We've got three builders of electric joining presses who want one servo motor between them, about 1,500 a year on a call-off contract. They swap a dead motor on the line between shifts, so it has to drop straight onto what they have: IEC flange with a 95 mm j6 pilot 3 mm high, four 9 mm holes on a 115 mm circle, M8 x 25 screws put in from the motor side. Shaft end 19 mm k6 by 40 mm, 6 mm key 32 mm long, M6 thread in the end. Their 400 V drives read a two-pole resolver, and their cables end in M23 plugs, six-pin for power and twelve-pin for signals. The press has its own brake.

It must give 5 Nm at 6,000 rpm all day, 10 Nm at standstill and 34 Nm for a second when the ram meets the part, in a 40 C hall with no fan. It also has to creep smoothly onto the stop. The belt pulls with 638 N at the middle of the shaft end, and there can be 121 N along the shaft either way. With both on, I want 12,000 hours from the bearings at a mean of 3,000 rpm. Coolant gets everywhere, so IP65.

Space behind the flange is 285 mm long and 125 mm square, though the sockets may stand out of one side. One fitter lifts it in at arm's length, so 12 kg at most. The presses reverse all the time, so keep rotor inertia under 10 kg cm2. Factory cost should be 450 euros or less, with tooling spread over four years. How it's made and who supplies what is up to you.

---

The continuous point is 5 Nm at 628 rad/s, or 3.14 kW. The stroke asks for 34 Nm for a second. The belt gives the bearings their work, and a sealed frame without a fan sets the heat.

**Torque from a small rotor**

An induction motor would avoid magnets, but its rotor makes heat that can only leave through the air gap and the shaft. I choose permanent magnets on the rotor's surface, so most of the heat arises in the stator, next to the frame.

A self-cooled stator gives a shear of roughly 18 kPa at the rotor's surface. For 10 Nm that leads to a rotor 54.8 mm across in a stack 119 mm long, inside a 95 mm stator. I try the same torque in other proportions, keeping diameter squared times length constant. A 110 mm stator would just fill the 125 mm width, but inertia rises with the diameter squared: 8 x (110/95)² = 10.7 kg cm2, over the limit. An 85 mm stator needs a 149 mm stack and makes the body 289 mm long, also over. So 95 mm stays, in a 110 mm frame.

Six poles mean 300 Hz at 6,000 rpm. Eight would raise eddy losses by (400/300)² = 1.8 at the same flux density. Four would need a yoke half as thick again, taking 3 mm from the slots. The stator sheets are 0.35 mm M270-35A. Teeth of 5 mm and a yoke of 6.1 mm both run near 1.5 T.

Each phase has three coils of 18 turns, wound with three 0.9 mm wires in parallel. With 2.16 mWb a pole, 4.44 x 50 x 54 x 0.00216 x √3 gives 45 V per 1,000 rpm, so 270 V at full speed. A 560 V bus can make 396 V. A third more turns would lower the current but take 360 V of that, leaving little for the winding's own drop. The torque constant is about 0.67 Nm/A hot: 7.5 A for 5 Nm and 15 A for 10 Nm.

Three slots per pole would make every pole cog at once. The magnets therefore sit in four rings, each turned 5 degrees against the last, which together make one 20 degree slot pitch of skew. Two shapes of rotor sheet, laid face up or face down, serve all four rings. At 6,000 rpm each 14.8 g magnet pulls outward with about 150 N. A glass band 0.4 mm thick holds them at roughly 13 MPa and leaves 0.6 mm of running gap.

**Holding the core in a hot aluminium frame**

The housing and end pieces come to about 2.9 kg in aluminium. In cast iron they would add nearly 5 kg and break the 12 kg limit. But aluminium grows away from steel by 1.1 µm per kelvin over 95 mm. I shrink the housing on with 0.17 mm of interference. The loosest pair has 0.1375 mm, which is gone only near 145 C. The tightest has 0.2025 mm, and round a rigid core 0.2025/95 x 69,000 would put 147 MPa in an even wall. The core gives a little, but the thin corners take more than their share. I estimate 140 MPa there, still to be tested, against about 170 MPa for 6063-T6. That is a narrow margin, still open: the corner's stress has to be calculated, and its wall thickened if need be.

Cost settles how the frame is made. The housing has one section from end to end, so it is sawn from an extruded profile, then bored and tapped. The two shields and the cover are A356, gravity die cast and turned where they fit. Pressure dies cost several times as much, and 6,000 motors over four years would not repay them. The 510,000 stator sheets a year do repay a progressive die. The flat steel retainer and the plug bracket are laser cut and need no tool.

The customer's M8 screws enter from behind the flange, so the housing has four reliefs, 17 mm wide and 34 mm long. They limit the front register to 92 mm, with 3 mm of wall left between, or 2.2 mm at its flared mouth. The rear register is 96 mm, so the wound core passes through it and stops on a shoulder at the front.

**Bearings, seal and resolver**

The bearings' middles are 188 mm apart and the belt pulls 39 mm ahead of the front one. The front bearing carries 638 x 227/188 = 770 N and the rear 132 N. The front one is a 6205, rated 14 kN. With 121 N of outward thrust on top of 187 N from the springs, its equivalent load is 0.56 x 770 + 1.8 x 308 = 986 N, which gives about 15,900 hours at 3,000 rpm. A 6004, at some 9.5 kN, would last about a third of that.

The 6205 takes thrust both ways. Its outer ring is clamped by the retainer, and its inner ring lies between a shoulder and a circlip. The rear 6203 slides, because the warm frame outgrows the shaft by about 0.2 mm. Three nested wave washers load it, and an O-ring in its seat keeps the outer ring from creeping. Both have C3 clearance, for the k6 seats and the warm shaft.

At the keyway the 19 mm shaft end is no weaker than a 15.5 mm round, so 34 Nm makes 47 MPa of shear in C45. With belt bending, and doubled for the notch, that is 172 MPa combined, against some 250 MPa in endless reversal.

The fluoro rubber lip runs on 25 mm at 7.9 m/s, spring side outward toward the splash. O-rings close the three body joints, and gaskets lie under both sockets.

The resolver sits behind the rear bearing. A dowel clocks its rotor to the magnets. Its stator stands half out of its recess, so it can be gripped, turned to zero and locked by three clamps.

**Leads and order of assembly**

Three 1.5 mm² leads loop round the rear bearing hub to the power socket. The loop gives 40 mm of slack to draw them out of the hole and latch their contacts. Earth goes to a bare face in the rear shield. Resolver and thermistors plug in at a bracket under the cover.

The wound core goes into the hot housing. The rotor follows from the front, already carrying the front shield and both bearings. Then come the rear shield, resolver, sockets and cover. The shaft seal goes in after the cover, from the flange side, so a worn one can be changed from outside. With four screws out, the cover gives access to the resolver and the inner plugs. A front bearing means drawing the rotor.

**Check against the request**

- 5 Nm at 6,000 rpm, 40 C, no fan: to be tested. I estimate 195 W of loss and a frame at about 105 C, which will burn a hand, so a yellow hot-surface triangle, 50 mm a side, is glued to the housing's top flat, ahead of the sockets. The bare frame sheds some 115 W; whether the press can take the rest must be asked.
- 10 Nm at standstill: to be tested. It takes 15 A hot, with copper loss near 175 W.
- 34 Nm for a second: to be tested. It needs about 56 A, twice the power socket's 28 A rating, and saturation makes this the least certain figure. The socket's maker has yet to clear that pulse, and the saturated torque has to be calculated.
- 400 V supply: 270 V of 396 V at full speed; the winding's inductive drop isn't worked out yet.
- Smooth creep: to be tested.
- 638 N and 121 N for 12,000 hours: met by rated life at nominal sizes, about 15,900 hours at the front bearing with the shaft level, and 13,800 with it pointing down, where the rotor's 27 N adds to the thrust. A room 0.25 mm tight for the springs, within tolerance, makes that 11,700 if the frame stays cold, a miss. Whether the grease lasts as long in a frame at 105 C is to be tested. Cold, the springs' 187 N exceeds thrust plus rotor weight, 148 N. Warm, 0.2 mm of growth and 0.1 mm of settling leave about 148 N, nothing to spare, so with the shaft pointing up the front bearing can briefly lose its preload, and with the room 0.25 mm loose even level. Springs of a lower rate, pressed to the same 187 N by a shim fitted to each motor, must cure this and the short life.
- IP65: to be tested. The lip runs without oil, and its wear is the doubt. Its maker must approve 7.9 m/s on grease, or a PTFE lip replace it.
- Space: met, 259 of 285 mm long and 110 of 125 mm square, with the sockets up to 30.5 mm above the top flat.
- Mass: met. Adding up the pieces gives about 10.1 kg, over the 9.6 kg I aimed at but still under 12.
- Inertia: met, about 8 of 10 kg cm2: core 3.6, magnets 2.3, shaft and small parts 1.4, balance rings 0.7.
- Flange, shaft end, resolver and M23 sockets: met as given, but pin order and resolver settings must be asked of the builders.
- 450 euros: not costed yet; quotes have to settle it. The extruded housing, gravity dies and laser-cut flat parts serve it.

design.py (build123d, millimetres) builds the pieces and their assembly, and ends with product, the parts list, where each made piece names the folder of its shop programs. Its other words: bodies: what moves as one, the first standing still; joins: how the copies of a body hold; joints: a tree, each at 0 in the pose drawn; cables: drawn only; order: each copy with the way it comes from, and how far; show: about six seconds of the product at work; in_place: wound, tied or threaded where it sits; yearly: how many are made in a year; spec: the ratings, loads, sizes and flows of such a product; drives: what moves each axis; tolerances: datums, sizes and fits that matter, by piece. Part 1 of 2:

FILE: design.py
"""Six-pole permanent-magnet servo motor, frame 110: 5 Nm at 6000 rpm, 10 Nm at standstill, resolver, IP65.

Pieces are built about the motor's axis, with Z toward the rear and Y up. A name that ends in _AT is a distance behind the flange face.
"""

import math

from build123d import *


# Frame
FRAME = 110
FLAT = 66  # width of the four flats
EDGE_R = 0.8
ROOT_R = 2
CAST_R = 1.5  # roots of ribs and pads
BOLT_CIRCLE = 111  # cover, shield and flange screws
BOLT_ANGLE = 30  # from the nearest centre line
DRAFT = 2
LEAD_IN = 0.5
SPIGOT_PLAY = 0.04
TAP_DRILL = {2.5: 2.05, 4: 3.3, 5: 4.2, 6: 5}
PITCH = {2.5: 0.45, 4: 0.7, 5: 0.8, 6: 1, 8: 1}
CLEARANCE = {2.5: 2.9, 4: 4.5, 5: 5.5}
DRILL_POINT = 140

# Joint seals: O-rings stretched by 2% and squeezed by a quarter, in grooves of the spigots
CORD = 2
GROOVE_AT = 2.8  # from the spigot's root
GROOVE_DEPTH = 1.5
GROOVE_WIDTH = 2.7
SPIGOT = 10
RING_LEAD, RING_FLARE = 2.4, 0.8  # a register's lead-in of 18 degrees, whose mouth is wider than the O-ring
SEAT_LEAD = 1  # length of the lead-in of a seat

# Front shield: IEC 60072 flange FF115
FLANGE_T = 11
FLANGE_CORNERS = 136
PILOT_D = 95
PILOT_H = 3
PILOT_RECESS_D = 80
PILOT_FLOOR = 1.5  # a hub that is drawn against the shaft's shoulder clears the shield by this
MOUNT_CIRCLE = 115
MOUNT_HOLE = 9
FLANGE_SCREW = 5
FLANGE_SCREW_L = 16
FLANGE_CBORE_D = 10
FLANGE_CBORE_DEPTH = 5.5
FRONT_WEB = 8
FRONT_HUB_D = 61
FRONT_ROOM_D = 84
FRONT_RIB_T = 4
FRONT_RIB_TOP = 16
SEAL_SHOULDER_D = 36
BEARING_RELIEF_D = 45
BEARING_RELIEF = 1

# Bearings (bore, outside, width, inner ring's outside), their retainer, circlip and springs, and the lip seal
FRONT_BEARING = (25, 52, 15, 33.6)  # 6205
REAR_BEARING = (17, 40, 12, 24.4)  # 6203
FRONT_BEARING_AT = 11.5
REAR_BEARING_AT = 201
BEARING_PROUD = 0.2  # the front outer ring stands out of its hub, so that the retainer clamps it
RETAINER_D, RETAINER_BORE, RETAINER_T = 76, 46, 3
RETAINER_CIRCLE, RETAINER_BOSS_D = 64, 11
REAR_SEAT_PLAY = 0.02  # the rear outer ring slides
CREEP_CORD, CREEP_DEPTH, CREEP_WIDTH = 1.5, 1.25, 2  # an O-ring in its seat keeps it from turning
SHAFT_CLIP_T, SHAFT_CLIP_GROOVE, SHAFT_CLIP_SLOT = 1.2, 23.9, 1.3  # DIN 471 25 x 1.2
WAVE_OD, WAVE_ID, WAVE_T, WAVE_HIGH = 39.6, 33.2, 0.5, 2.1  # free height 3.55, 43 N/mm
WAVES = 3  # nested, they press with 187 N: more than the rated thrust and the rotor's weight together
SHIM_OD, SHIM_ID, SHIM_T = 39.9, 28, 0.5  # DIN 988 28 x 40 x 0.5
SEAL_OD, SEAL_W = 40, 7
SEAL_AT = PILOT_FLOOR + LEAD_IN  # its spring side faces outward, toward splash and a gearbox's oil

# Housing
HOUSING_L = 176
HOUSING_ROUND_D = 106  # the corners bear the shrink fit's hoop stress, 140 MPa in the tightest fit
MOUNT_RELIEF_D, MOUNT_RELIEF_L = 17, 34  # room behind the flange for an M8 x 25 screw and its ISO 7089 washer
FRONT_REGISTER_D = 92
REAR_REGISTER_D = 96
REGISTER_DEPTH = SPIGOT + 1
PLATE_L, PLATE_W, PLATE_T = 70, 36, 0.2
LABEL_SIDE = 50  # the hot-surface triangle on the top flat, as thick as the plate

# Stator
STACK_AT = 56
SHEET = 0.35  # thin low-loss sheet for 300 Hz
SHEETS = 340
STACK = round(SHEETS * SHEET, 2)
STATOR_D = 95
SHRINK_FIT = 0.17  # the loosest housing outgrows it only above 145 C
STATOR_BORE = 56
SLOTS = 18
SLOT_PITCH = 360 / SLOTS
TOOTH = 5
SLOT_MOUTH = 2.4
SLOT_INNER = 29.3  # from the axis to the back of the tooth tips
SLOT_OUTER = 41.5
TIP_R = 0.3
NOTCH_W, NOTCH_DEPTH = 4.2, 1.5  # clocks the sheets in the stacking jig
FIRST_SLOT = 180  # angle of the first slot, from +X
FILM = 0.25
FILM_GAP = 0.03  # filled with resin
LINER_OVERHANG = 2
WEDGE_T, WEDGE_H = 0.5, 3  # its legs lap the liner's

# Winding: single layer, three coils of 18 turns a phase, in star
# The nine coils lap like shingles: each leaves its first slot in the outer layer of the head, crosses over, and enters its second slot from the inner layer.
# A coil's 54 wires have 34 mm2 of copper, and 64 mm2 of room or more all the way round.
POLES = 6
COIL_SPAN = 3 * SLOT_PITCH
COIL_PITCH = 2 * SLOT_PITCH
COIL_STRAIGHT, COIL_NECK, HEAD_FOOT, HEAD = 2.5, 7, 8.5, 21  # from the stack: the neck's start and end, the head's underside and top
HEAD_INNER, HEAD_MIDDLE, HEAD_OUTER = 29.7, 36.4, 43.1  # radii that bound the two layers
HEAD_EDGE = 1.2
OUTER_KNUCKLE = (4.2, 11.5)  # degrees by which a coil's outer end passes its slot, at the middle and at the rim
INNER_KNUCKLE = (4.8, 13)
OUTER_NECK = (9, 8)  # degrees by which its neck spreads the other way
INNER_NECK = (11, 14)
TAPE = 0.15  # each neck is taped from the core, over the slot liner, up between the barriers
BARRIER_BEND, BARRIER_SHORT = 0.5, 0.5
LINK_D, LINK_FROM, LINK_TO = 2.4, 5, -4  # a sleeved link, and its ends in degrees from the slots
SHROUD_FOOT, SHROUD_OVER = 1.5, 3  # the film round a head starts this far from the stack, and overhangs by this
SHROUD_ANGLE = 358
LACING_D = 0.5
FRONT_TIES = range(10, 360, 40)  # angles of the teeth that the ties pass over
REAR_TIES = (30, 130, 170, 210, 230, 250, 290, 330)
SPLICE_D, SPLICE_L, SPLICE_ANGLE = 6.5, 14, 226
THERMISTOR_D, THERMISTOR_L = 3, 9
SLEEVE_D, SLEEVE_L = 4, 10  # a second insulation round each bead
THERMISTOR_COIL = {"V": 0, "W": 0, "U": 1}  # one bead in each phase, between the wires of this coil's inner end
THERMISTOR_TURN = -2

# Rotor
CORE_SHEET = 0.5  # its field is steady
CORE_SHEETS = 240
CORE_L = CORE_SHEETS * CORE_SHEET
CORE_D = 48
CORE_BORE = 30
CORE_PLAY = 0.05  # filled with retaining compound
CORE_HOLE_D = 5
CORE_HOLE_CIRCLE = 39
TONGUE_W, TONGUE_H = 5.9, 2
MAGNET_T = 3
MAGNET_ARC = 50
MAGNET_RINGS = 4
MAGNET_STEP = SLOT_PITCH / MAGNET_RINGS  # the staggered rings give one slot pitch of skew
PIP_W, PIP_H = 4, 0.8  # the pips between the poles place the magnets
GLUE_GAP = 0.05
BAND_T = 0.4
RING_D, RING_T = 53, 6
RING_FIT = 0.05

# Shaft: IEC 60072 end 19 x 40, key DIN 6885 A 6 x 6 x 32
SHAFT_END_D, SHAFT_END_L = 19, 40
KEY_B, KEY_L, KEY_DEPTH = 6, 32, 3.5
KEY_FIT = 0.02  # keyway P9
END_THREAD, END_THREAD_DEPTH = 6, 16
END_CENTRE_D, TAIL_CENTRE_D = 8, 3
SEAT_FIT = 0.01  # k6 seats
FRONT_SHOULDER_D = 31
COLLAR_D, COLLAR_L = 34, 6
CORE_KEYWAY_DEPTH = 2.3
REAR_SHOULDER_D = 22
RESOLVER_SHOULDER_D = 14
RESOLVER_SEAT_D = 9.5
PIN_D, PIN_L, PIN_PROUD, PIN_BEHIND = 2, 6, 1, 5  # ISO 2338: clocks the resolver's rotor to the magnets
PIN_DRILL = 1.9  # the pin stops where the reamed hole ends
END_CHAMFER = 0.8
RELIEF_R, RELIEF_DEPTH, RELIEF_FLOOR, RELIEF_L = 0.8, 0.3, 1.4, 2.5  # DIN 509 E
TAIL_THREAD, TAIL_L = 8, 10
TAIL_RELIEF_D, TAIL_RELIEF_W = 6.5, 1.5

# Rear shield
SHIELD_L = 62
SHIELD_ROUND_D = 109
PAD = 34  # height of the side pads
FLANK_ANGLE = 22
CHANNEL_TOP = 36.5
CHANNEL_FLOOR_D = 101
CHANNEL_L = 36  # from the rear face to the shield screws' seats
SPOT_D = 9
SPOT_DEPTH = 1.2
SPOT_CLEAR = 3  # height over the seat that the cutter clears
SHIELD_SCREW = 4
SHIELD_SCREW_L = 35
HEAD_ROOM_D, HEAD_ROOM_DEPTH = 89, 14
LEAD_ROOM_D = 85
SENSOR_ROOM_D = 88
WALL_Z, WALL_T = 26, 5  # the wall between winding and resolver
REAR_HUB_D, REAR_HUB_NOSE = 51, 4  # its nose reaches to the winding head and keeps the leads off the shaft
LAND_D = 33
SENSOR_HUB_D, SENSOR_HUB_Z = 47, 41  # it ends half way up the resolver, which is gripped between the three bosses
EARTH_R, EARTH_ANGLE, EARTH_PAD_W, EARTH_PAD_H = 34, 150, 13, 5.5
EARTH_SPOT_D, EARTH_SPOT_DEPTH = 14, 1.2  # bare metal under the lug
WINDOW_R, WINDOW_W, WINDOW_ARC, WINDOW_EDGE = 34, 10, 28, 1  # cored through the wall
WINDOW_ANGLES = {"power": 90, "thermistors": 330}  # through the upper one the power leads are guided into their hole

# Inner plugs of resolver and thermistors, and their bracket
BRACKET_ANGLE, BRACKET_R = 210, 32.5
BRACKET_PAD_W, BRACKET_PAD_H = 14, 3
BRACKET_W, BRACKET_T, BRACKET_FOOT, BRACKET_H = 16, 1.5, 16, 29
BRACKET_SCREW_AT = 10  # from the upright's face
RESOLVER_PLUG = (10, 8, 11)  # width, height, and the middle's height over the pad
THERMISTOR_PLUG = (7, 4.5, 23.5)
PLUG_PITCH, PLUG_PLAY, PLUG_BARB = 3, 0.1, 0.5
PLUG_MOUTH, PLUG_BACK, PLUG_GRIP, PLUG_NOSE = 5, 11, 7, 6  # the socket before and behind the upright's face; the plug outside and inside the socket

# Resolver, size 15, and its clamps
RESOLVER_AT = 220
RESOLVER_D, RESOLVER_L, RESOLVER_BORE = 36.83, 16, 9.52
RESOLVER_ROTOR_D = 20
RESOLVER_PLAY = 0.03
RESOLVER_PROUD = 0.3  # so that each clamp bears on the resolver before its heel meets the boss
RESOLVER_GROWTH = 0.1  # its rotor stands back by half of what the warm frame outgrows the shaft
SHAFT_SETTLE = 0.1  # and by what the springs push the shaft forward, through the front bearing's play and its width's minus tolerance
CLAMP_CIRCLE = 44
CLAMP_D, CLAMP_T = 11, 2.5
CLAMP_RECESS_D, CLAMP_RECESS = 8.5, 0.4
CLAMP_BOSS_D = 12
CLAMP_ANGLE = 30
SMALL_SCREW, SMALL_SCREW_L = 2.5, 8
WASHER_T, NUT_H = 1.6, 6.8
LUG_T, LUG_L, LUG_TUBE = 1.6, 14, 4.2
LOCK_WASHER_T = 1.2

# Rear cover
COVER_D = 107.5
COVER_H = 10
COVER_DRAFT = 3
COVER_RIM_R = 1.5
COVER_WALL = 3.5
COVER_ROOM_D = 84
COVER_SPIGOT = 7
EAR_R = 5.1
EAR_T = 5
SCALLOP_R = 4.8
SCALLOP_BLEND = 3
COVER_SCREW, COVER_SCREW_L = 4, 12

# M23 x 1 connectors: flange with four screws on a 19.8 square
SIGNAL_AT = 233
POWER_AT = 203
SOCKET_SCREWS = 19.8
SOCKET_HOLE = 16
SOCKET_FLANGE_T = 2.5
SIGNAL_BASE = (25, 7)  # width, height
POWER_BASE = (26.5, 14)
SIGNAL_H, POWER_H = 26.3, 30.5
THREAD_D, THREAD_ROOT_D, THREAD_L = 22.8, 22.3, 13  # M23 x 1, 6g
NECK_D, SOCKET_COLLAR_D = 21.6, 22.8
NECK_RIBS, NECK_RIB_ARC, NECK_RIB_ANGLE = 4, 36, 296  # the collar runs down the neck in ribs
DIMPLE_W, DIMPLE_DEPTH = 4.2, 0.8
BARREL_BORE = 18.5
SOCKET_RING_BORE, SOCKET_RING_CORD = 20, 1.7
INSERT_FLOOR, PIN_SHOWN = 14, 10  # below the barrel's rim
POWER_PIN_D, SIGNAL_PIN_D = 2, 1
PIN_FOOT = 3
GASKET_OD, GASKET_ID, GASKET_T, GASKET_SEAT = 23, 17, 1, 0.8

# Places that follow from the sizes
RING_AT = GROOVE_AT + GROOVE_WIDTH / 2
SHIELD_AT = FLANGE_T + HOUSING_L
COVER_AT = SHIELD_AT + SHIELD_L
STACK_END = STACK_AT + STACK
HEAD_END = STACK_END + HEAD
CORE_AT = STACK_AT + (STACK - CORE_L) / 2
CORE_END = CORE_AT + CORE_L
FRONT_BEARING_END = FRONT_BEARING_AT + FRONT_BEARING[2]
FRONT_HUB_END = FRONT_BEARING_END - BEARING_PROUD
REAR_BEARING_END = REAR_BEARING_AT + REAR_BEARING[2]
SHIM_AT = REAR_BEARING_END + WAVE_HIGH + (WAVES - 1) * WAVE_T
RESOLVER_END = RESOLVER_AT + RESOLVER_L
RESOLVER_SHOULDER = RESOLVER_AT + RESOLVER_GROWTH + SHAFT_SETTLE
NUT_SEAT = RESOLVER_SHOULDER + RESOLVER_L
PIN_AT = RESOLVER_SHOULDER + PIN_BEHIND
PIN_FLOOR = RESOLVER_SEAT_D / 2 + PIN_PROUD - PIN_L
CORE_SEAT_END = CORE_END + RING_T + SEAT_LEAD
TAIL_AT = NUT_SEAT - LEAD_IN
SHAFT_TAIL = RESOLVER_END + TAIL_L
SEAT_Z = SHIELD_L - CHANNEL_L
NOSE_Z = REAR_BEARING_AT - REAR_HUB_NOSE - SHIELD_AT
CREEP_Z = (REAR_BEARING_AT + REAR_BEARING_END) / 2 - SHIELD_AT
SPRING_Z = SHIM_AT + SHIM_T - SHIELD_AT
RECESS_Z = RESOLVER_AT - SHIELD_AT
BOSS_Z = RESOLVER_END - RESOLVER_PROUD - SHIELD_AT
EARTH_Z = WALL_Z - EARTH_PAD_H + EARTH_SPOT_DEPTH
BRACKET_Z = WALL_Z + WALL_T + BRACKET_PAD_H
FILM_HALF = FILM / 2 + FILM_GAP
OUTER_LAYER, INNER_LAYER = (HEAD_MIDDLE + HEAD_OUTER) / 2, (HEAD_INNER + HEAD_MIDDLE) / 2
PHASE_TURN = {phase: FIRST_SLOT + k * COIL_PITCH for k, phase in enumerate("UVW")}
BEAD_ANGLE = {phase: PHASE_TURN[phase] + coil * 2 * COIL_SPAN + COIL_SPAN + THERMISTOR_TURN for phase, coil in THERMISTOR_COIL.items()}
SLOT_CENTRE = (SLOT_OUTER + TOOTH / 2) / (1 + math.sin(math.radians(SLOT_PITCH / 2)))  # of the slot's round bottom
SLOT_R = SLOT_OUTER - SLOT_CENTRE
SLOPE = math.tan(math.radians(DRAFT))


def polar(radius, angle):
    return radius * math.cos(math.radians(angle)), radius * math.sin(math.radians(angle))


def four(x, y):
    return [(x, y), (-x, y), (-x, -y), (x, -y)]


UPRIGHT_BOLTS = four(*polar(BOLT_CIRCLE / 2, 90 - BOLT_ANGLE))  # cover and flange screws
LEVEL_BOLTS = four(*polar(BOLT_CIRCLE / 2, BOLT_ANGLE))  # shield screws
MOUNT_HOLES = four(*polar(MOUNT_CIRCLE / 2, 45))
SOCKET_BOLTS = four(SOCKET_SCREWS / 2, SOCKET_SCREWS / 2)
CLAMPS = [polar(CLAMP_CIRCLE / 2, CLAMP_ANGLE + 120 * k) for k in range(3)]
EARTH = polar(EARTH_R, EARTH_ANGLE)
RETAINER_BOLTS = [polar(RETAINER_CIRCLE / 2, 90 * k) for k in range(4)]  # on the ribs
BRACKET_FRAME = Rot(0, 0, BRACKET_ANGLE) * Pos(BRACKET_R, 0, BRACKET_Z)  # in the rear shield
BRACKET_BOLT = tuple((BRACKET_FRAME * Pos(0, -BRACKET_SCREW_AT)).position)[:2]
NOTCH_ANGLE = 270 - FIRST_SLOT  # behind a tooth, and over the lower flat
NOTCH_FLOOR = STATOR_D / 2 - NOTCH_DEPTH
RING_SKEWS = [(k - (MAGNET_RINGS - 1) / 2) * MAGNET_STEP for k in range(MAGNET_RINGS)]
POWER_PINS = [(0, 0)] + [polar(5.2, 270 + 72 * k) for k in range(5)]  # earth in the middle
SIGNAL_PINS = [polar(5.8, 270 - 40 * k) for k in range(9)] + [polar(2.2, 90 + 120 * k) for k in range(3)]
THREAD_DEPTH = {"flange": 13, "shield": 12, "cover": 10, "retainer": 10, "small": 6.8}


def section(points, rounded=(), radius=0):
    """Half the section of a round body, from (radius, z) points; the corners whose numbers are listed are rounded."""
    with BuildSketch(Plane.XZ) as half:
        with BuildLine():
            Polyline(*points, close=True)
        make_face()
        if rounded:
            fillet([half.vertices().sort_by_distance((*points[k], 0))[0] for k in rounded], radius)
    return half.sketch


def ring(bore, outside, start, end):
    return section([(bore / 2, start), (outside / 2, start), (outside / 2, end), (bore / 2, end)])


def drill_depth(size, depth):
    return depth + 2 * PITCH[size]


def tapped_hole(size, depth):
    """A blind thread that goes down from z = 0, over its drilled hole."""
    core, bottom = TAP_DRILL[size] / 2, -drill_depth(size, depth)
    point = core / math.tan(math.radians(DRILL_POINT / 2))
    with BuildPart() as hole:
        revolve(section([(0, 0), (size / 2, 0), (size / 2, -depth), (core, -depth), (core, bottom), (0, bottom - point)]), Axis.Z)
    return hole.part


def spigot_outline(register, root, length):
    """The outside of a spigot from its root to its tip, with the O-ring's groove; a negative length points forward."""
    r, way = (register - SPIGOT_PLAY) / 2, math.copysign(1, length)
    floor, near, far, tip = register / 2 - GROOVE_DEPTH, root + way * GROOVE_AT, root + way * (GROOVE_AT + GROOVE_WIDTH), root + length
    return [(r, root), (r, near), (floor, near), (floor, far), (r, far), (r, tip - way * LEAD_IN), (r - LEAD_IN, tip)]


def frame_outline(round_d, side_draft=0, milled=False):
    """Four flats with a round between them. Top and bottom flat keep their edges if they are milled."""
    with BuildSketch() as outline:
        Rectangle(FLAT, FRAME)
        waist = FLAT / 2 + FRAME / 2 * math.tan(math.radians(side_draft))
        Polygon((FRAME / 2, -FLAT / 2), (FRAME / 2, FLAT / 2), (0, waist), (-FRAME / 2, FLAT / 2), (-FRAME / 2, -FLAT / 2), (0, -waist), align=None)
        Circle(round_d / 2)
        corners = outline.vertices().group_by(lambda v: round(math.hypot(v.X, v.Y)))
        fillet(corners[0], ROOT_R)
        fillet([v for v in outline.vertices() if math.hypot(v.X, v.Y) > BOLT_CIRCLE / 2 + EAR_R and not (milled and abs(v.Y) > abs(v.X))], EDGE_R)
    return outline.sketch


def make_housing():
    shoulder = STACK_AT - FLANGE_T
    front, seat, rear = FRONT_REGISTER_D / 2, STATOR_D / 2, REAR_REGISTER_D / 2
    register = HOUSING_L - REGISTER_DEPTH
    with BuildPart() as housing:
        extrude(frame_outline(HOUSING_ROUND_D), HOUSING_L)
        bore = [(0, 0), (front + RING_FLARE, 0), (front, RING_LEAD), (front, shoulder), (seat, shoulder), (seat, register - SEAT_LEAD), (rear, register),
                (rear, HOUSING_L - RING_LEAD), (rear + RING_FLARE, HOUSING_L), (0, HOUSING_L)]
        revolve(section(bore), Axis.Z, mode=Mode.SUBTRACT)
        with Locations(*UPRIGHT_BOLTS):
            add(tapped_hole(FLANGE_SCREW, THREAD_DEPTH["flange"]), rotation=(180, 0, 0), mode=Mode.SUBTRACT)
        with Locations(*[(x, y, HOUSING_L) for x, y in LEVEL_BOLTS]):
            add(tapped_hole(SHIELD_SCREW, THREAD_DEPTH["shield"]), mode=Mode.SUBTRACT)
        with BuildSketch():
            with Locations(*MOUNT_HOLES):
                Circle(MOUNT_RELIEF_D / 2)
        extrude(amount=MOUNT_RELIEF_L, mode=Mode.SUBTRACT)
    return housing.part


def flange_plate(start, end):
    """The square flange with its cut corners, widest at its rear face."""
    with BuildPart() as plate:
        with BuildSketch(Plane.XY.offset(start)) as outline:
            Rectangle(FRAME, FRAME)
            Circle(FLANGE_CORNERS / 2, mode=Mode.INTERSECT)
            fillet(outline.vertices(), 2 * ROOT_R)
        extrude(amount=end - start)
        draft(plate.faces().filter_by(Axis.Z, reverse=True), Plane.XY.offset(FLANGE_T), -DRAFT)
    return plate.part


def rib_section(width, height, lean):
    """A cast rib on the line y = 0, with rounded roots and a rounded crest."""
    foot = width / 2 + height * math.tan(math.radians(lean))
    with BuildSketch() as rib:
        Polygon((-foot - 2 * CAST_R, -1), (foot + 2 * CAST_R, -1), (foot + 2 * CAST_R, 0), (foot, 0), (width / 2, height), (-width / 2, height), (-foot, 0), (-foot - 2 * CAST_R, 0), align=None)
        fillet([v for v in rib.vertices() if abs(v.X) < foot + CAST_R], CAST_R)
    return rib.sketch


def front_pocket():
    """The cored ring between bearing hub and spigot, with four ribs and the bosses for the retainer's screws."""
    top = FRONT_HUB_END + 2
    hub, wall = FRONT_HUB_D / 2, FRONT_ROOM_D / 2
    with BuildPart() as pocket:
        revolve(section([(hub + (FRONT_HUB_END - FRONT_WEB) * SLOPE, FRONT_WEB), (wall - (FLANGE_T + SPIGOT - FRONT_WEB) * SLOPE, FRONT_WEB),
                         (wall + (top - FLANGE_T - SPIGOT) * SLOPE, top), (hub - (top - FRONT_HUB_END) * SLOPE, top)], (0, 1), ROOT_R), Axis.Z)
        for plane in (Plane.XZ, Plane.YZ):
            with BuildSketch(plane):
                with Locations((0, FRONT_WEB)):
                    add(rib_section(FRONT_RIB_T, FRONT_RIB_TOP - FRONT_WEB, DRAFT))
            extrude(amount=FRAME / 2, both=True, mode=Mode.SUBTRACT)
        with Locations(*[(x, y, FRONT_WEB) for x, y in RETAINER_BOLTS]):
            Cone(RETAINER_BOSS_D / 2 + (top - FRONT_WEB) * SLOPE, RETAINER_BOSS_D / 2, top - FRONT_WEB, align=(Align.CENTER, Align.CENTER, Align.MIN), mode=Mode.SUBTRACT)
    return pocket.part


def pilot_recess():
    deep = PILOT_H + 2
    return section([(0, PILOT_FLOOR), (PILOT_RECESS_D / 2 - PILOT_FLOOR / 2, PILOT_FLOOR), (PILOT_RECESS_D / 2 + deep / 2, -deep), (0, -deep)], (1,), ROOT_R)


def make_front_shield():
    pilot, seat, seal, hub = PILOT_D / 2, FRONT_BEARING[1] / 2, SEAL_OD / 2, (RETAINER_CIRCLE + RETAINER_BOSS_D) / 2 + ROOT_R
    relief, seal_floor = FRONT_BEARING_AT - BEARING_RELIEF, SEAL_AT + SEAL_W
    with BuildPart() as shield:
        add(flange_plate(0, FLANGE_T))
        revolve(section([(0, -PILOT_H), (pilot - LEAD_IN, -PILOT_H), (pilot, LEAD_IN - PILOT_H), (pilot, 0), (0, 0)]), Axis.Z)
        revolve(section([(0, FLANGE_T), *spigot_outline(FRONT_REGISTER_D, FLANGE_T, SPIGOT), (hub, FLANGE_T + SPIGOT), (hub, FRONT_HUB_END), (0, FRONT_HUB_END)]), Axis.Z)
        add(front_pocket(), mode=Mode.SUBTRACT)
        revolve(pilot_recess(), Axis.Z, mode=Mode.SUBTRACT)
        bore = [(0, PILOT_FLOOR), (seal + LEAD_IN / 2, PILOT_FLOOR), (seal, SEAL_AT), (seal, seal_floor), (SEAL_SHOULDER_D / 2, seal_floor), (SEAL_SHOULDER_D / 2, relief),
                (BEARING_RELIEF_D / 2, relief), (BEARING_RELIEF_D / 2, FRONT_BEARING_AT), (seat, FRONT_BEARING_AT), (seat, FRONT_HUB_END - LEAD_IN),
                (seat + LEAD_IN, FRONT_HUB_END), (0, FRONT_HUB_END)]
        revolve(section(bore), Axis.Z, mode=Mode.SUBTRACT)
        with Locations(*[(x, y, FRONT_HUB_END) for x, y in RETAINER_BOLTS]):
            add(tapped_hole(COVER_SCREW, THREAD_DEPTH["retainer"]), mode=Mode.SUBTRACT)
        with Locations(*MOUNT_HOLES):
            Hole(MOUNT_HOLE / 2)
        with Locations(*[Location((x, y, 0), (180, 0, 0)) for x, y in UPRIGHT_BOLTS]):
            CounterBoreHole(CLEARANCE[FLANGE_SCREW] / 2, FLANGE_CBORE_D / 2, FLANGE_CBORE_DEPTH, FLANGE_T)
    return shield.part


def make_bearing_retainer():
    with BuildPart() as retainer:
        with BuildSketch():
            Circle(RETAINER_D / 2)
            Circle(RETAINER_BORE / 2, mode=Mode.SUBTRACT)
            with Locations(*RETAINER_BOLTS):
                Circle(CLEARANCE[COVER_SCREW] / 2, mode=Mode.SUBTRACT)
        extrude(amount=RETAINER_T)
    return retainer.part


def channel_outline():
    """One of the four channels that lead the driver to a shield screw."""
    rise, reach = math.tan(math.radians(FLANK_ANGLE)), FRAME / 4
    lip = math.sqrt((SHIELD_ROUND_D / 2) ** 2 - CHANNEL_TOP**2)
    with BuildSketch() as channel:
        Polygon((FRAME / 2 + 2, PAD / 2 - 2 * rise), (FRAME / 2 + 2, CHANNEL_TOP + (FRAME / 2 + 2 - lip) * rise), (reach, CHANNEL_TOP - (lip - reach) * rise),
                (reach, PAD / 2 + reach * rise), align=None)
        Circle(CHANNEL_FLOOR_D / 2, mode=Mode.SUBTRACT)
        fillet([v for v in channel.vertices() if v.X < FRAME / 2], ROOT_R)
    return channel.sketch


def shield_skin(start, end):
    """The rear shield's outside. Its die parts sideways, so the flanks and the screws' shoulders lean that way."""
    with BuildPart() as channel:
        extrude(channel_outline(), end + 1)
        shoulder = Plane((LEVEL_BOLTS[0][0], 0, SEAT_Z + SPOT_DEPTH), z_dir=(SLOPE, 0, 1))
        split(bisect_by=shoulder)
        fillet([edge for edge in channel.faces().sort_by(Axis.Z)[0].edges() if edge.center().X < FRAME / 2], CAST_R)
        mirror(about=Plane.XZ)
        mirror(about=Plane.YZ)
    with BuildPart() as skin:
        with BuildSketch(Plane.XY.offset(start)):
            add(frame_outline(SHIELD_ROUND_D, DRAFT, milled=True))
        extrude(amount=end - start)
        add(channel.part, mode=Mode.SUBTRACT)
    return skin.part


def lead_room(pad_stock=0):
    """The cored room in front of the shield's wall, round the bearing hub and the earth pad."""
    mouth, nose = -SPIGOT - 2, NOSE_Z - pad_stock
    wall, hub = LEAD_ROOM_D / 2, REAR_HUB_D / 2
    with BuildPart() as room:
        revolve(section([(0, mouth), (wall + (WALL_Z - mouth) * SLOPE, mouth), (wall, WALL_Z), (hub, WALL_Z), (hub - (WALL_Z - nose) * SLOPE, nose), (0, nose)], (2, 3), ROOT_R), Axis.Z)
        with BuildSketch(Plane.YZ.rotated((0, 0, EARTH_ANGLE))):
            with Locations((0, WALL_Z)):
                add(rib_section(EARTH_PAD_W, EARTH_PAD_H, 5 * DRAFT), rotation=180)
        extrude(amount=FRAME / 2, mode=Mode.SUBTRACT)
    return room.part


def sensor_room(boss_stock=0):
    """The cored room under the cover, round the resolver's hub, its three bosses and the pad of the plugs' bracket."""
    floor, top, mouth = WALL_Z + WALL_T, BOSS_Z + boss_stock, SHIELD_L + 2
    wall, hub = SENSOR_ROOM_D / 2, SENSOR_HUB_D / 2
    with BuildPart() as room:
        revolve(section([(0, mouth), (wall + (mouth - floor) * SLOPE, mouth), (wall, floor), (hub, floor), (hub - (SENSOR_HUB_Z - floor) * SLOPE, SENSOR_HUB_Z), (0, SENSOR_HUB_Z)],
                        (2, 3), ROOT_R), Axis.Z)
        foot = CLAMP_BOSS_D / 2 + RESOLVER_L * SLOPE
        with Locations(*[(x, y, floor) for x, y in CLAMPS]):
            Cone(foot, foot - (top - floor) * SLOPE, top - floor, align=(Align.CENTER, Align.CENTER, Align.MIN), mode=Mode.SUBTRACT)
        with BuildSketch(Plane.YZ.rotated((0, 0, BRACKET_ANGLE))):
            with Locations((-BRACKET_SCREW_AT, floor)):
                add(rib_section(BRACKET_PAD_W, BRACKET_PAD_H, 5 * DRAFT))
        extrude(amount=FRAME / 2, mode=Mode.SUBTRACT)
    return room.part


def wall_windows():
    """Two windows in the wall. They narrow toward its middle, where the dies meet, and their edges are broken for the leads."""
    half, waist = WALL_T / 2, WINDOW_W / 2
    flank = [(waist + WINDOW_EDGE + 1, -half - 1), (waist + half * SLOPE, WINDOW_EDGE - half), (waist, 0), (waist + half * SLOPE, half - WINDOW_EDGE), (waist + WINDOW_EDGE + 1, half + 1)]
    with BuildPart() as window:
        revolve(section([(WINDOW_R + r, z) for r, z in flank] + [(WINDOW_R - r, z) for r, z in flank[::-1]]), Axis.Z, WINDOW_ARC / 2)
        with BuildPart(mode=Mode.PRIVATE) as end:
            revolve(section([(0, -half - 1), *flank, (0, half + 1)]), Axis.Z, 180)
        with PolarLocations(WINDOW_R, 1, WINDOW_ARC / 2):
            add(end.part)
        mirror(about=Plane.XZ)
    with BuildPart() as windows:
        with Locations(*[Location((0, 0, WALL_Z + half), angle) for angle in WINDOW_ANGLES.values()]):
            add(window.part)
    return windows.part


def make_rear_shield():
    seat, recess = (REAR_BEARING[1] + REAR_SEAT_PLAY) / 2, (RESOLVER_D + RESOLVER_PLAY) / 2
    register, register_floor = FRONT_REGISTER_D / 2, SHIELD_L - COVER_SPIGOT - 1
    with BuildPart() as shield:
        add(shield_skin(0, SHIELD_L))
        revolve(section([(0, 0), *spigot_outline(REAR_REGISTER_D, 0, -SPIGOT), (0, -SPIGOT)]), Axis.Z)
        add(lead_room(), mode=Mode.SUBTRACT)
        add(sensor_room(), mode=Mode.SUBTRACT)
        add(wall_windows(), mode=Mode.SUBTRACT)
        revolve(section([(HEAD_ROOM_D / 2 - 3, -SPIGOT), (HEAD_ROOM_D / 2, -SPIGOT), (HEAD_ROOM_D / 2, HEAD_ROOM_DEPTH), (HEAD_ROOM_D / 2 - 3, HEAD_ROOM_DEPTH + 3)]), Axis.Z, mode=Mode.SUBTRACT)
        revolve(section([(register - 3, SHIELD_L), (register + RING_FLARE, SHIELD_L), (register, SHIELD_L - RING_LEAD), (register, register_floor), (register - 3, register_floor - 3)]),
                Axis.Z, mode=Mode.SUBTRACT)
        bore = [(0, NOSE_Z), (seat + LEAD_IN, NOSE_Z), (seat, NOSE_Z + LEAD_IN), (seat, SPRING_Z), (LAND_D / 2, SPRING_Z), (LAND_D / 2, RECESS_Z), (recess, RECESS_Z),
                (recess, BOSS_Z - LEAD_IN), (recess + LEAD_IN, BOSS_Z), (0, BOSS_Z)]
        revolve(section(bore), Axis.Z, mode=Mode.SUBTRACT)
        revolve(ring(0, REAR_BEARING[1] + 2 * CREEP_DEPTH, CREEP_Z - CREEP_WIDTH / 2, CREEP_Z + CREEP_WIDTH / 2), Axis.Z, mode=Mode.SUBTRACT)
        with Locations(*[(x, y, SEAT_Z + SPOT_CLEAR) for x, y in LEVEL_BOLTS]):
            CounterBoreHole(CLEARANCE[SHIELD_SCREW] / 2, SPOT_D / 2, SPOT_CLEAR, SEAT_Z + SPOT_CLEAR)
        with Locations(*[(x, y, SHIELD_L) for x, y in UPRIGHT_BOLTS]):
            add(tapped_hole(COVER_SCREW, THREAD_DEPTH["cover"]), mode=Mode.SUBTRACT)
        with Locations(*[(x, y, BOSS_Z) for x, y in CLAMPS]):
            add(tapped_hole(SMALL_SCREW, THREAD_DEPTH["small"]), mode=Mode.SUBTRACT)
        with Locations(Location((*EARTH, WALL_Z - EARTH_PAD_H), (180, 0, 0))):
            CounterBoreHole(COVER_SCREW / 2, EARTH_SPOT_D / 2, EARTH_SPOT_DEPTH, EARTH_PAD_H + WALL_T + 1)
        with Locations((*BRACKET_BOLT, BRACKET_Z)):
            Hole(COVER_SCREW / 2, BRACKET_PAD_H + WALL_T + 1)
        for at in (SIGNAL_AT, POWER_AT):
            top = Plane((0, FRAME / 2, at - SHIELD_AT), x_dir=(1, 0, 0), z_dir=(0, 1, 0))
            with Locations(top):
                CounterSinkHole(SOCKET_HOLE / 2, SOCKET_HOLE / 2 + LEAD_IN, FRAME / 2 - LEAD_ROOM_D / 2 + 2, 90)
                with Locations(*SOCKET_BOLTS):
                    add(tapped_hole(SMALL_SCREW, THREAD_DEPTH["small"]), mode=Mode.SUBTRACT)
    return shield.part


def make_plug_bracket():
    """An angle whose upright, in the plane y = 0, takes the two inner sockets."""
    with BuildPart() as bracket:
        with BuildSketch(Plane.YZ) as angle:
            Polygon((-BRACKET_FOOT, 0), (0, 0), (0, BRACKET_H), (-BRACKET_T, BRACKET_H), (-BRACKET_T, BRACKET_T), (-BRACKET_FOOT, BRACKET_T), align=None)
            fillet(angle.vertices().sort_by_distance((0, 0, 0))[0], 2 * BRACKET_T)
            fillet(angle.vertices().sort_by_distance((-BRACKET_T, BRACKET_T, 0))[0], BRACKET_T)
        extrude(amount=BRACKET_W / 2, both=True)
        fillet(bracket.edges().filter_by(Axis.Y).group_by(Axis.Z)[-1] + bracket.edges().filter_by(Axis.Z).group_by(Axis.Y)[0], ROOT_R)
        with BuildSketch(Plane.XZ):
            for width, height, level in (RESOLVER_PLUG, THERMISTOR_PLUG):
                with Locations((0, level)):
                    Rectangle(width + 2 * PLUG_PLAY, height + 2 * PLUG_PLAY)
        extrude(amount=BRACKET_T, mode=Mode.SUBTRACT)
        with Locations((0, -BRACKET_SCREW_AT)):
            Hole(CLEARANCE[COVER_SCREW] / 2)
    return bracket.part


def cover_skin(start):
    """The cover's outside from z = start: a round lid, scalloped for the heads of the screws on its four ears."""
    with BuildPart() as lid:
        with BuildSketch(Plane.XY.offset(start)) as face:
            Circle(COVER_D / 2)
            with Locations(*UPRIGHT_BOLTS):
                Circle(SCALLOP_R - EAR_T * math.tan(math.radians(COVER_DRAFT)), mode=Mode.SUBTRACT)
            fillet([v for v in face.vertices() if abs(v.Y) > 1], SCALLOP_BLEND)
        extrude(amount=COVER_H - start)
        draft(lid.faces().filter_by(Axis.Z, reverse=True), Plane.XY, COVER_DRAFT)
        fillet(lid.faces().sort_by(Axis.Z)[-1].edges(), COVER_RIM_R)
    x, y = UPRIGHT_BOLTS[0]
    with BuildPart() as ears:
        with BuildSketch(Plane.XY.offset(start)):
            with Locations((x, y - EAR_R)):
                SlotCenterToCenter(2 * EAR_R, 2 * EAR_R, rotation=90)
        extrude(amount=EAR_T - start)
        draft(ears.faces().filter_by(Axis.Z, reverse=True), Plane.XY, COVER_DRAFT)
        fillet(ears.faces().sort_by(Axis.Z)[-1].edges(), LEAD_IN)
        mirror(about=Plane.XZ)
        mirror(about=Plane.YZ)
        add(lid.part)
    return ears.part


def cover_room():
    mouth, floor = -COVER_SPIGOT - 2, COVER_H - COVER_WALL
    return section([(0, mouth), (COVER_ROOM_D / 2 + (floor - mouth) * math.tan(math.radians(COVER_DRAFT)), mouth), (COVER_ROOM_D / 2, floor), (0, floor)], (2,), 2 * ROOT_R)


def make_rear_cover():
    with BuildPart() as cover:
        add(cover_skin(0))
        revolve(section([(0, 0), *spigot_outline(FRONT_REGISTER_D, 0, -COVER_SPIGOT), (0, -COVER_SPIGOT)]), Axis.Z)
        revolve(cover_room(), Axis.Z, mode=Mode.SUBTRACT)
        with Locations(*UPRIGHT_BOLTS):
            Hole(CLEARANCE[COVER_SCREW] / 2)
    return cover.part


def slot_half_width(x, inset=0):
    """Half a slot's width at x from the axis, between teeth with parallel sides."""
    half = math.radians(SLOT_PITCH / 2)
    return x * math.tan(half) - (TOOTH / 2 + inset) / math.cos(half)


def slot_outline(inner, inset=0):
    x, y = polar(SLOT_R - inset, 90 + SLOT_PITCH / 2)
    mouth = slot_half_width(inner, inset)
    with BuildSketch() as slot:
        with BuildLine():
            flanks = Polyline((SLOT_CENTRE + x, y), (inner, mouth), (inner, -mouth), (SLOT_CENTRE + x, -y))
            ThreePointArc(flanks @ 1, (SLOT_OUTER - inset, 0), flanks @ 0)
        make_face()
    return slot.sketch


def make_stator_lamination():
    with BuildSketch() as slot:
        add(slot_outline(SLOT_INNER))
        fillet(slot.vertices().group_by(Axis.X)[0], TIP_R)
        with Locations((SLOT_INNER, 0)):
            Rectangle(2 * SLOT_MOUTH, SLOT_MOUTH)
    with BuildPart() as sheet:
        with BuildSketch():
            Circle((STATOR_D + SHRINK_FIT) / 2)
            Circle(STATOR_BORE / 2, mode=Mode.SUBTRACT)
            with PolarLocations(0, SLOTS):
                add(slot.sketch, mode=Mode.SUBTRACT)
            with PolarLocations(NOTCH_FLOOR + NOTCH_DEPTH, 1, NOTCH_ANGLE):
                RectangleRounded(2 * NOTCH_DEPTH, NOTCH_W, TIP_R, mode=Mode.SUBTRACT)
        extrude(amount=SHEET)
    return sheet.part


LINER_START = SLOT_INNER + TIP_R
LINED = FILM + 2 * FILM_GAP
LINER_L = STACK + 2 * LINER_OVERHANG


def make_slot_liner():
    with BuildPart() as liner:
        with BuildSketch():
            add(slot_outline(LINER_START, FILM_GAP))
            add(slot_outline(SLOT_INNER, FILM_GAP + FILM), mode=Mode.SUBTRACT)
        extrude(amount=LINER_L)
    return liner.part


def slot_band(inner, outer, inset):
    near, far = slot_half_width(inner, inset), slot_half_width(outer, inset)
    with BuildSketch() as band:
        Polygon((inner, -near), (outer, -far), (outer, far), (inner, near), align=None)
    return band.sketch


def make_slot_wedge():
    with BuildPart() as wedge:
        with BuildSketch() as cap:
            add(slot_band(SLOT_INNER, SLOT_INNER + WEDGE_H, LINED))
            fillet(cap.vertices().group_by(Axis.X)[0], WEDGE_T)
            add(slot_band(SLOT_INNER + WEDGE_T, SLOT_CENTRE, LINED + WEDGE_T), mode=Mode.SUBTRACT)
        extrude(amount=LINER_L)
    return wedge.part


def polar_outline(corners, inset):
    """A face that lies by inset inside (radius, angle) corners, given anticlockwise. Two that follow each other on one radius are joined by an arc about the axis."""
    unrolled, points = [Vector(r, math.radians(angle) * HEAD_MIDDLE) for r, angle in corners], []
    for k, corner in enumerate(unrolled):
        before, after = (Vector(0, 0, 1).cross(side).normalized() for side in (corner - unrolled[k - 1], unrolled[(k + 1) % len(corners)] - corner))
        moved = corner + (before + after) * (inset / (1 + before.dot(after)))
        points.append((moved.X, math.degrees(moved.Y / HEAD_MIDDLE)))
    with BuildSketch() as face:
        with BuildLine():
            for (r0, a0), (r1, a1) in zip(points, points[1:] + points[:1]):
                if math.isclose(r0, r1):
                    ThreePointArc(polar(r0, a0), polar(r0, (a0 + a1) / 2), polar(r1, a1))
                else:
                    Line(polar(r0, a0), polar(r1, a1))
        make_face()
    return face.sketch


def coil_border(turn=0):
    """The line between a coil's head and the one that it laps, from the outer rim to the inner."""
    return [(HEAD_OUTER, turn - OUTER_KNUCKLE[1]), (HEAD_MIDDLE, turn - OUTER_KNUCKLE[0]),
            (HEAD_MIDDLE, turn + SLOT_PITCH + INNER_KNUCKLE[0]), (HEAD_INNER, turn + SLOT_PITCH + INNER_KNUCKLE[1])]


def neck_outline(layer, inset):
    """A neck where it meets the head, with its slot on the X axis."""
    if layer == "outer":
        return polar_outline([(HEAD_MIDDLE, -OUTER_KNUCKLE[0]), (HEAD_OUTER, -OUTER_KNUCKLE[1]), (HEAD_OUTER, OUTER_NECK[1]), (HEAD_MIDDLE, OUTER_NECK[0])], inset)
    return polar_outline([(HEAD_INNER, -INNER_NECK[1]), (HEAD_MIDDLE, -INNER_NECK[0]), (HEAD_MIDDLE, INNER_KNUCKLE[0]), (HEAD_INNER, INNER_KNUCKLE[1])], inset)


def neck(slot, top, start):
    """From a slot's outline at z = start, out of the stack's face at z = 0, to the head's underside."""
    with BuildPart() as flare:
        for z, face in ((start, slot), (COIL_STRAIGHT, slot), (COIL_NECK, top), (HEAD_FOOT, top)):
            with BuildSketch(Plane.XY.offset(z)):
                add(face)
        loft(ruled=True)
    return flare.part


def make_neck_tape(layer, end):
    with BuildPart() as tape:
        add(neck(slot_outline(SLOT_INNER - FILM_GAP - TAPE, -TAPE), neck_outline(layer, FILM_HALF), 0))
        add(neck(slot_outline(SLOT_INNER - FILM_GAP), neck_outline(layer, FILM_HALF + TAPE), 0), mode=Mode.SUBTRACT)
        if end == "front":
            mirror(about=Plane.XY, mode=Mode.REPLACE)
    return tape.part


def make_phase_winding(phase):
    """Three coils in series, with the pocket that the wires leave round the phase's thermistor."""
    inner, middle, top = SLOT_INNER + WEDGE_T + FILM_GAP, STACK / 2, STACK / 2 + HEAD
    with BuildPart() as side:
        with BuildSketch(Plane.XY.offset(-middle)):
            add(slot_outline(SLOT_INNER + WEDGE_H + FILM_GAP, LINED))
            add(slot_band(inner, SLOT_CENTRE, LINED + WEDGE_T + FILM_GAP))
        extrude(amount=middle + LINER_OVERHANG + FILM)
    with BuildPart() as end:  # half a coil, with the stack's face at z = 0
        with BuildSketch(Plane.XY.offset(HEAD_FOOT)):
            add(polar_outline(coil_border(COIL_PITCH) + coil_border()[::-1], FILM_HALF))
        extrude(amount=HEAD - HEAD_FOOT)
        fillet(end.edges().group_by(Axis.Z)[-1], HEAD_EDGE)
        for layer, angle in (("outer", 0), ("inner", COIL_SPAN)):
            add(neck(slot_outline(inner, LINED), neck_outline(layer, FILM_HALF + TAPE + FILM_GAP), LINER_OVERHANG + FILM), rotation=(0, 0, angle))
            add(side.part, rotation=(0, 0, angle))
    with BuildPart() as coil:
        with Locations((0, 0, middle)):
            add(end.part)
        mirror(about=Plane.XY)
    with BuildPart() as link:  # from one coil's inner end, over the heads between, to the next coil's outer end
        start, finish = COIL_SPAN + LINK_FROM, 2 * COIL_SPAN + LINK_TO
        posts, level = [polar(INNER_LAYER, start), polar(OUTER_LAYER, finish)], top + FILM + LINK_D / 2
        with BuildLine(Plane.XY.offset(level)) as way:
            ThreePointArc(posts[0], polar(HEAD_MIDDLE, (start + finish) / 2), posts[1])
        with BuildSketch(Plane(way.line @ 0, z_dir=way.line % 0)):
            Circle(LINK_D / 2)
        sweep(path=way.line)
        with Locations(*[(x, y, level) for x, y in posts]):
            Cylinder(LINK_D / 2 + FILM, LINK_D + 4 * FILM)
    with BuildPart() as winding:
        with PolarLocations(0, POLES // 2):
            add(coil.part)
        with PolarLocations(0, 2, angular_range=4 * COIL_SPAN):
            add(link.part)
        with Locations((*polar(INNER_LAYER, BEAD_ANGLE[phase] - PHASE_TURN[phase]), top)):
            Hole(SLEEVE_D / 2 + FILM_GAP, SLEEVE_L)
    return winding.part


def barrier_line():
    """The middle of a phase barrier: the coils' border, with its bends rounded and its ends short of the rims."""
    rim, first, second, bore = (Vector(*polar(*corner)) for corner in coil_border())
    with BuildLine() as line:
        Line(rim + (first - rim).normalized() * BARRIER_SHORT, first)
        RadiusArc(first, second, -HEAD_MIDDLE)
        Line(second, bore + (second - bore).normalized() * BARRIER_SHORT)
    return line.wire().fillet_2d(BARRIER_BEND, [line.vertices().sort_by_distance(corner)[0] for corner in (first, second)])


def make_phase_barrier():
    """A strip of film between two coils' heads. It laps the tape on their necks."""
    line = barrier_line()
    with BuildPart() as barrier:
        with BuildSketch(Plane(line @ 0, x_dir=(0, 0, 1), z_dir=line % 0)):
            Rectangle(HEAD - COIL_NECK, FILM, align=(Align.MIN, Align.CENTER))
        sweep(path=line)
    return barrier.part


SHROUD_BORE = HEAD_OUTER - FILM / 2
SHROUD_H = HEAD + SHROUD_OVER - SHROUD_FOOT


def make_head_insulation():
    """A ring of film between a winding head and the frame."""
    with BuildPart() as shroud:
        revolve(ring(2 * SHROUD_BORE, 2 * (SHROUD_BORE + FILM), 0, SHROUD_H), Axis.Z, SHROUD_ANGLE)
    return shroud.part


def make_lacing(rise):
    """One tie of cord between two coil sides and round the head, which stands on z = 0. It rises over what lies on the head's inner layer."""
    inner, outer = HEAD_INNER + FILM_HALF, SHROUD_BORE + FILM
    over = [(HEAD_MIDDLE, HEAD + rise)] * bool(rise)
    loop = section([(SLOT_INNER - LACING_D / 2, SHROUD_FOOT), (outer, SHROUD_FOOT), (outer, HEAD + SHROUD_OVER), *over, (inner, HEAD + rise), (inner, HEAD_FOOT + LACING_D)])
    with BuildPart() as tie:
        with BuildSketch(Plane.XZ):
            add(Plane.XZ.to_local_coords(loop))
            offset(amount=LACING_D)
            add(Plane.XZ.to_local_coords(loop), mode=Mode.SUBTRACT)
        extrude(amount=LACING_D, both=True)
    return tie.part


def make_sleeve(d, length):
    """A closed insulating sleeve along Z, as over the star point's crimp and the thermistor's bead."""
    with BuildPart() as sleeve:
        Cylinder(d / 2, length, align=(Align.CENTER, Align.CENTER, Align.MIN))
        fillet(sleeve.edges().sort_by(Axis.Z)[-1], d / 3)
    return sleeve.part


def make_thermistor_sleeve():
    with BuildPart() as sleeve:
        add(make_sleeve(SLEEVE_D, SLEEVE_L))
        add(make_sleeve(THERMISTOR_D, THERMISTOR_L), mode=Mode.SUBTRACT)
    return sleeve.part


def shaft_steps():
    """The shaft from the drive end to the tail: each diameter, where it ends, and whether it is ground."""
    return [(SHAFT_END_D + SEAT_FIT, 0, True), (FRONT_BEARING[0] + SEAT_FIT, FRONT_BEARING_END, True), (FRONT_SHOULDER_D, CORE_AT - RING_T - COLLAR_L, False),
            (COLLAR_D, CORE_AT - RING_T, False), (CORE_BORE - CORE_PLAY, CORE_SEAT_END, True), (REAR_SHOULDER_D, REAR_BEARING_AT, False),
            (REAR_BEARING[0] + SEAT_FIT, REAR_BEARING_END + SEAT_LEAD, True), (RESOLVER_SHOULDER_D, RESOLVER_SHOULDER, False), (RESOLVER_SEAT_D, TAIL_AT, True),
            (TAIL_THREAD, SHAFT_TAIL, False)]

def shaft_outline(stock=0, reliefs=True):
    """The turned outline as (radius, z), or (radius, z, fillet) at a root. Each step has a lead-in, each ground seat a relief at its shoulder."""
    def shoulder(small, large, z, way):  # from the smaller diameter, which lies toward way, up to the larger
        low, high, left = small[0] / 2, large[0] / 2, stock * large[2]
        root = [(low + stock * small[2], z)]
        if reliefs and small[2]:
            ramp = (RELIEF_L - RELIEF_FLOOR) * (1 + stock / RELIEF_DEPTH)
            root = [(low + stock, z + way * (RELIEF_FLOOR + ramp)), (low - RELIEF_DEPTH, z + way * RELIEF_FLOOR), (low - RELIEF_DEPTH, z, RELIEF_R)]
        elif reliefs and high - low > LEAD_IN + RELIEF_R:
            root = [(low, z, RELIEF_R)]
        elif high - low < 2 * LEAD_IN:
            root = [(low, z + way * LEAD_IN)]
        return [*root, (high - LEAD_IN, z), (high + left, z - way * SEAT_LEAD * (1 + left / LEAD_IN))]

    steps = shaft_steps()
    points = [(steps[0][0] / 2 - END_CHAMFER, -SHAFT_END_L), (steps[0][0] / 2 + stock, END_CHAMFER + stock - SHAFT_END_L)]
    for a, b in zip(steps, steps[1:]):
        points += shoulder(a, b, a[1], -1) if b[0] > a[0] else shoulder(b, a, a[1], 1)[::-1]
    return points + [(TAIL_THREAD / 2, SHAFT_TAIL - END_CHAMFER), (TAIL_THREAD / 2 - END_CHAMFER, SHAFT_TAIL)]


KEY_AT = -SHAFT_END_L / 2
KEYWAYS = [(SHAFT_END_D / 2 - KEY_DEPTH, KEY_AT - KEY_L / 2, KEY_AT + KEY_L / 2, KEY_B - KEY_FIT),  # floor, start, end, width
           (CORE_BORE / 2 - CORE_KEYWAY_DEPTH, CORE_AT - KEY_B / 2, CORE_SEAT_END + KEY_B, KEY_B)]


def pin_hole():
    """Reamed down to z = 0, over its drilled hole."""
    core, point = PIN_DRILL / 2, PIN_DRILL / 2 / math.tan(math.radians(DRILL_POINT / 2))
    with BuildPart() as hole:
        revolve(section([(0, PIN_L), (PIN_D / 2, PIN_L), (PIN_D / 2, 0), (core, 0), (core, -LEAD_IN), (0, -LEAD_IN - point)]), Axis.Z)
    return hole.part


def make_shaft():
    cone, outline = math.tan(math.radians(60)), [(0, -SHAFT_END_L), *shaft_outline(), (0, SHAFT_TAIL)]
    with BuildPart() as shaft:
        revolve(section([point[:2] for point in outline], [k for k, point in enumerate(outline) if point[2:]], RELIEF_R), Axis.Z)
        revolve(ring(SHAFT_CLIP_GROOVE, COLLAR_D, FRONT_BEARING_AT - SHAFT_CLIP_SLOT, FRONT_BEARING_AT), Axis.Z, mode=Mode.SUBTRACT)
        revolve(ring(TAIL_RELIEF_D, COLLAR_D, TAIL_AT, TAIL_AT + TAIL_RELIEF_W), Axis.Z, mode=Mode.SUBTRACT)
        with Locations((0, 0, -SHAFT_END_L)):  # DIN 332 D: the thread that draws a coupling on
            add(tapped_hole(END_THREAD, END_THREAD_DEPTH), rotation=(180, 0, 0), mode=Mode.SUBTRACT)
        revolve(section([(0, -SHAFT_END_L), (END_CENTRE_D / 2, -SHAFT_END_L), (0, END_CENTRE_D / 2 * cone - SHAFT_END_L)]), Axis.Z, mode=Mode.SUBTRACT)
        revolve(section([(0, SHAFT_TAIL), (TAIL_CENTRE_D / 2, SHAFT_TAIL), (0, SHAFT_TAIL - TAIL_CENTRE_D / 2 * cone)]), Axis.Z, mode=Mode.SUBTRACT)
        for floor, start, end, width in KEYWAYS:
            with BuildSketch(Plane((0, floor, (start + end) / 2), x_dir=(0, 0, 1), z_dir=(0, 1, 0))):
                SlotOverall(end - start, width)
            extrude(amount=KEY_B, mode=Mode.SUBTRACT)
        with Locations(Plane((0, PIN_FLOOR, PIN_AT), z_dir=(0, 1, 0))):
            add(pin_hole(), mode=Mode.SUBTRACT)
    return shaft.part


def rotor_sheet(skew):
    """Its pips are turned by skew against the tongue. Laid face down, it serves the ring with the opposite skew."""
    with BuildPart() as sheet:
        with BuildSketch():
            Circle(CORE_D / 2)
            with PolarLocations(CORE_D / 2, POLES, 180 / POLES + skew):
                RectangleRounded(2 * PIP_H, PIP_W, TIP_R)
            Circle(CORE_BORE / 2, mode=Mode.SUBTRACT)
            with Locations((0, CORE_BORE / 2)):  # the tongue drives the shaft
                RectangleRounded(TONGUE_W, 2 * TONGUE_H, TIP_R)
            with PolarLocations(CORE_HOLE_CIRCLE / 2, POLES):
                Circle(CORE_HOLE_D / 2, mode=Mode.SUBTRACT)
        extrude(amount=CORE_SHEET)
    return sheet.part


def make_rotor_lamination():
    return rotor_sheet(RING_SKEWS[2])


def make_rotor_end_lamination():
    return rotor_sheet(RING_SKEWS[3])


def make_magnet():
    with BuildPart() as magnet:
        with BuildSketch(Plane.XZ.rotated((0, 0, -MAGNET_ARC / 2))):
            with Locations((CORE_D / 2 + GLUE_GAP, GLUE_GAP)):
                Rectangle(MAGNET_T - GLUE_GAP, CORE_L / MAGNET_RINGS - 2 * GLUE_GAP, align=Align.MIN)
        revolve(axis=Axis.Z, revolution_arc=MAGNET_ARC)
    return magnet.part


def make_ring(bore, outside, length):
    with BuildPart() as plain:
        revolve(ring(bore, outside, 0, length), Axis.Z)
    return plain.part


RING_BORE = CORE_BORE - CORE_PLAY - RING_FIT


def make_balance_ring():
    with BuildPart() as disc:
        revolve(ring(RING_BORE, RING_D, 0, RING_T), Axis.Z)
        chamfer(disc.edges().filter_by(GeomType.CIRCLE), LEAD_IN)
    return disc.part


def make_resolver_clamp():
    with BuildPart() as clamp:  # its rim bridges from the boss to the resolver
        revolve(ring(CLEARANCE[SMALL_SCREW], CLAMP_D, 0, CLAMP_T), Axis.Z)
        revolve(ring(0, CLAMP_RECESS_D, 0, CLAMP_RECESS), Axis.Z, mode=Mode.SUBTRACT)
    return clamp.part


def make_connector_gasket():
    with BuildPart() as gasket:
        with BuildSketch():
            Circle(GASKET_OD / 2)
            Circle(GASKET_ID / 2, mode=Mode.SUBTRACT)
        extrude(amount=GASKET_T)
    return gasket.part


def make_rating_plate():
    with BuildPart() as plate:
        with BuildSketch():
            RectangleRounded(PLATE_L, PLATE_W, ROOT_R)
        extrude(amount=PLATE_T)
    return plate.part


# Bought parts


def make_screw(d, length, head_d, head_h, rim, crown_d, socket=None):
    """A screw whose head is round from its rim to a flat crown, with a hexagon socket, or else a cross recess."""
    with BuildPart() as screw:
        with BuildSketch(Plane.XZ):
            with BuildLine():
                Polyline((crown_d / 2, head_h), (0, head_h), (0, -length), (0.38 * d, -length), (d / 2, 0.12 * d - length), (d / 2, 0), (head_d / 2, 0), (head_d / 2, rim))
                RadiusArc((head_d / 2, rim), (crown_d / 2, head_h), -math.hypot((head_d - crown_d) / 2, head_h - rim))
            make_face()
        revolve(axis=Axis.Z)
        with BuildSketch(Plane.XY.offset(head_h)):
            if socket:
                RegularPolygon(socket / 2, 6, major_radius=False, rotation=30)
            else:
                Rectangle(d, d / 4)
                Rectangle(d / 4, d)
        extrude(amount=-0.6 * head_h, mode=Mode.SUBTRACT)
    return screw.part


def make_hot_surface_label():
    with BuildPart() as label:
        with BuildSketch() as triangle:
            Polygon((-LABEL_SIDE / 2, 0), (LABEL_SIDE / 2, 0), (0, LABEL_SIDE * math.sqrt(3) / 2))
            fillet(triangle.vertices(), ROOT_R)
        extrude(amount=PLATE_T)
    return label.part


def make_dowel():
    with BuildPart() as dowel:
        Cylinder(PIN_D / 2, PIN_L, align=(Align.CENTER, Align.CENTER, Align.MIN))
        chamfer(dowel.edges().filter_by(GeomType.CIRCLE), PIN_D / 10)
    return dowel.part


def plug_nose(width, height, play):
    """The outline that a plug enters its socket with; the cut corner keys it."""
    with BuildSketch(Plane.XZ.offset(-PLUG_MOUTH)) as nose:
        Rectangle(width - 2 + 2 * play, height - 2 + 2 * play)
        chamfer(nose.vertices().sort_by_distance((width, height, 0))[0], 1)
    return nose.sketch


def make_inner_socket(width, height):
    """It is pushed along +Y through the bracket, up to its flange, and two barbs spring out. The ramp on top takes the plug's latch."""
    with BuildPart() as socket:
        with Locations((0, PLUG_MOUTH)):
            Box(width, PLUG_MOUTH + PLUG_BACK, height, align=(Align.CENTER, Align.MAX, Align.CENTER))
        with Locations((0, -BRACKET_T)):
            Box(width + 2, 1, height, align=(Align.CENTER, Align.MAX, Align.CENTER))
        with BuildSketch():
            Polygon((-width / 2 - PLUG_BARB - PLUG_PLAY, 0), (width / 2 + PLUG_BARB + PLUG_PLAY, 0), (width / 2, 3), (-width / 2, 3), align=None)
        extrude(amount=1, both=True)
        with BuildSketch(Plane.YZ):
            Polygon((PLUG_MOUTH - 2, height / 2), (PLUG_MOUTH, height / 2), (PLUG_MOUTH - 2, height / 2 + PLUG_BARB), align=None)
        extrude(amount=1.5, both=True)
        extrude(plug_nose(width, height, PLUG_PLAY), PLUG_NOSE + PLUG_PLAY, mode=Mode.SUBTRACT)
    return socket.part


def make_inner_plug(width, height):
    top, lift, hook, back = height / 2, height / 2 + PLUG_BARB + PLUG_PLAY, PLUG_MOUTH - 2, PLUG_MOUTH + PLUG_GRIP
    with BuildPart() as plug:
        with Locations((0, PLUG_MOUTH)):
            Box(width, PLUG_GRIP, height, align=(Align.CENTER, Align.MIN, Align.CENTER))
        extrude(plug_nose(width, height, 0), PLUG_NOSE)
        with BuildSketch(Plane.YZ):  # the latch
            Polygon((back - 1, top), (back, top), (back, lift + 0.8), (hook - 2, lift + 0.8), (hook - 2, lift), (hook - 1, top), (hook, top), (hook, lift), (back - 1, lift), align=None)
        extrude(amount=1.5, both=True)
    return plug.part
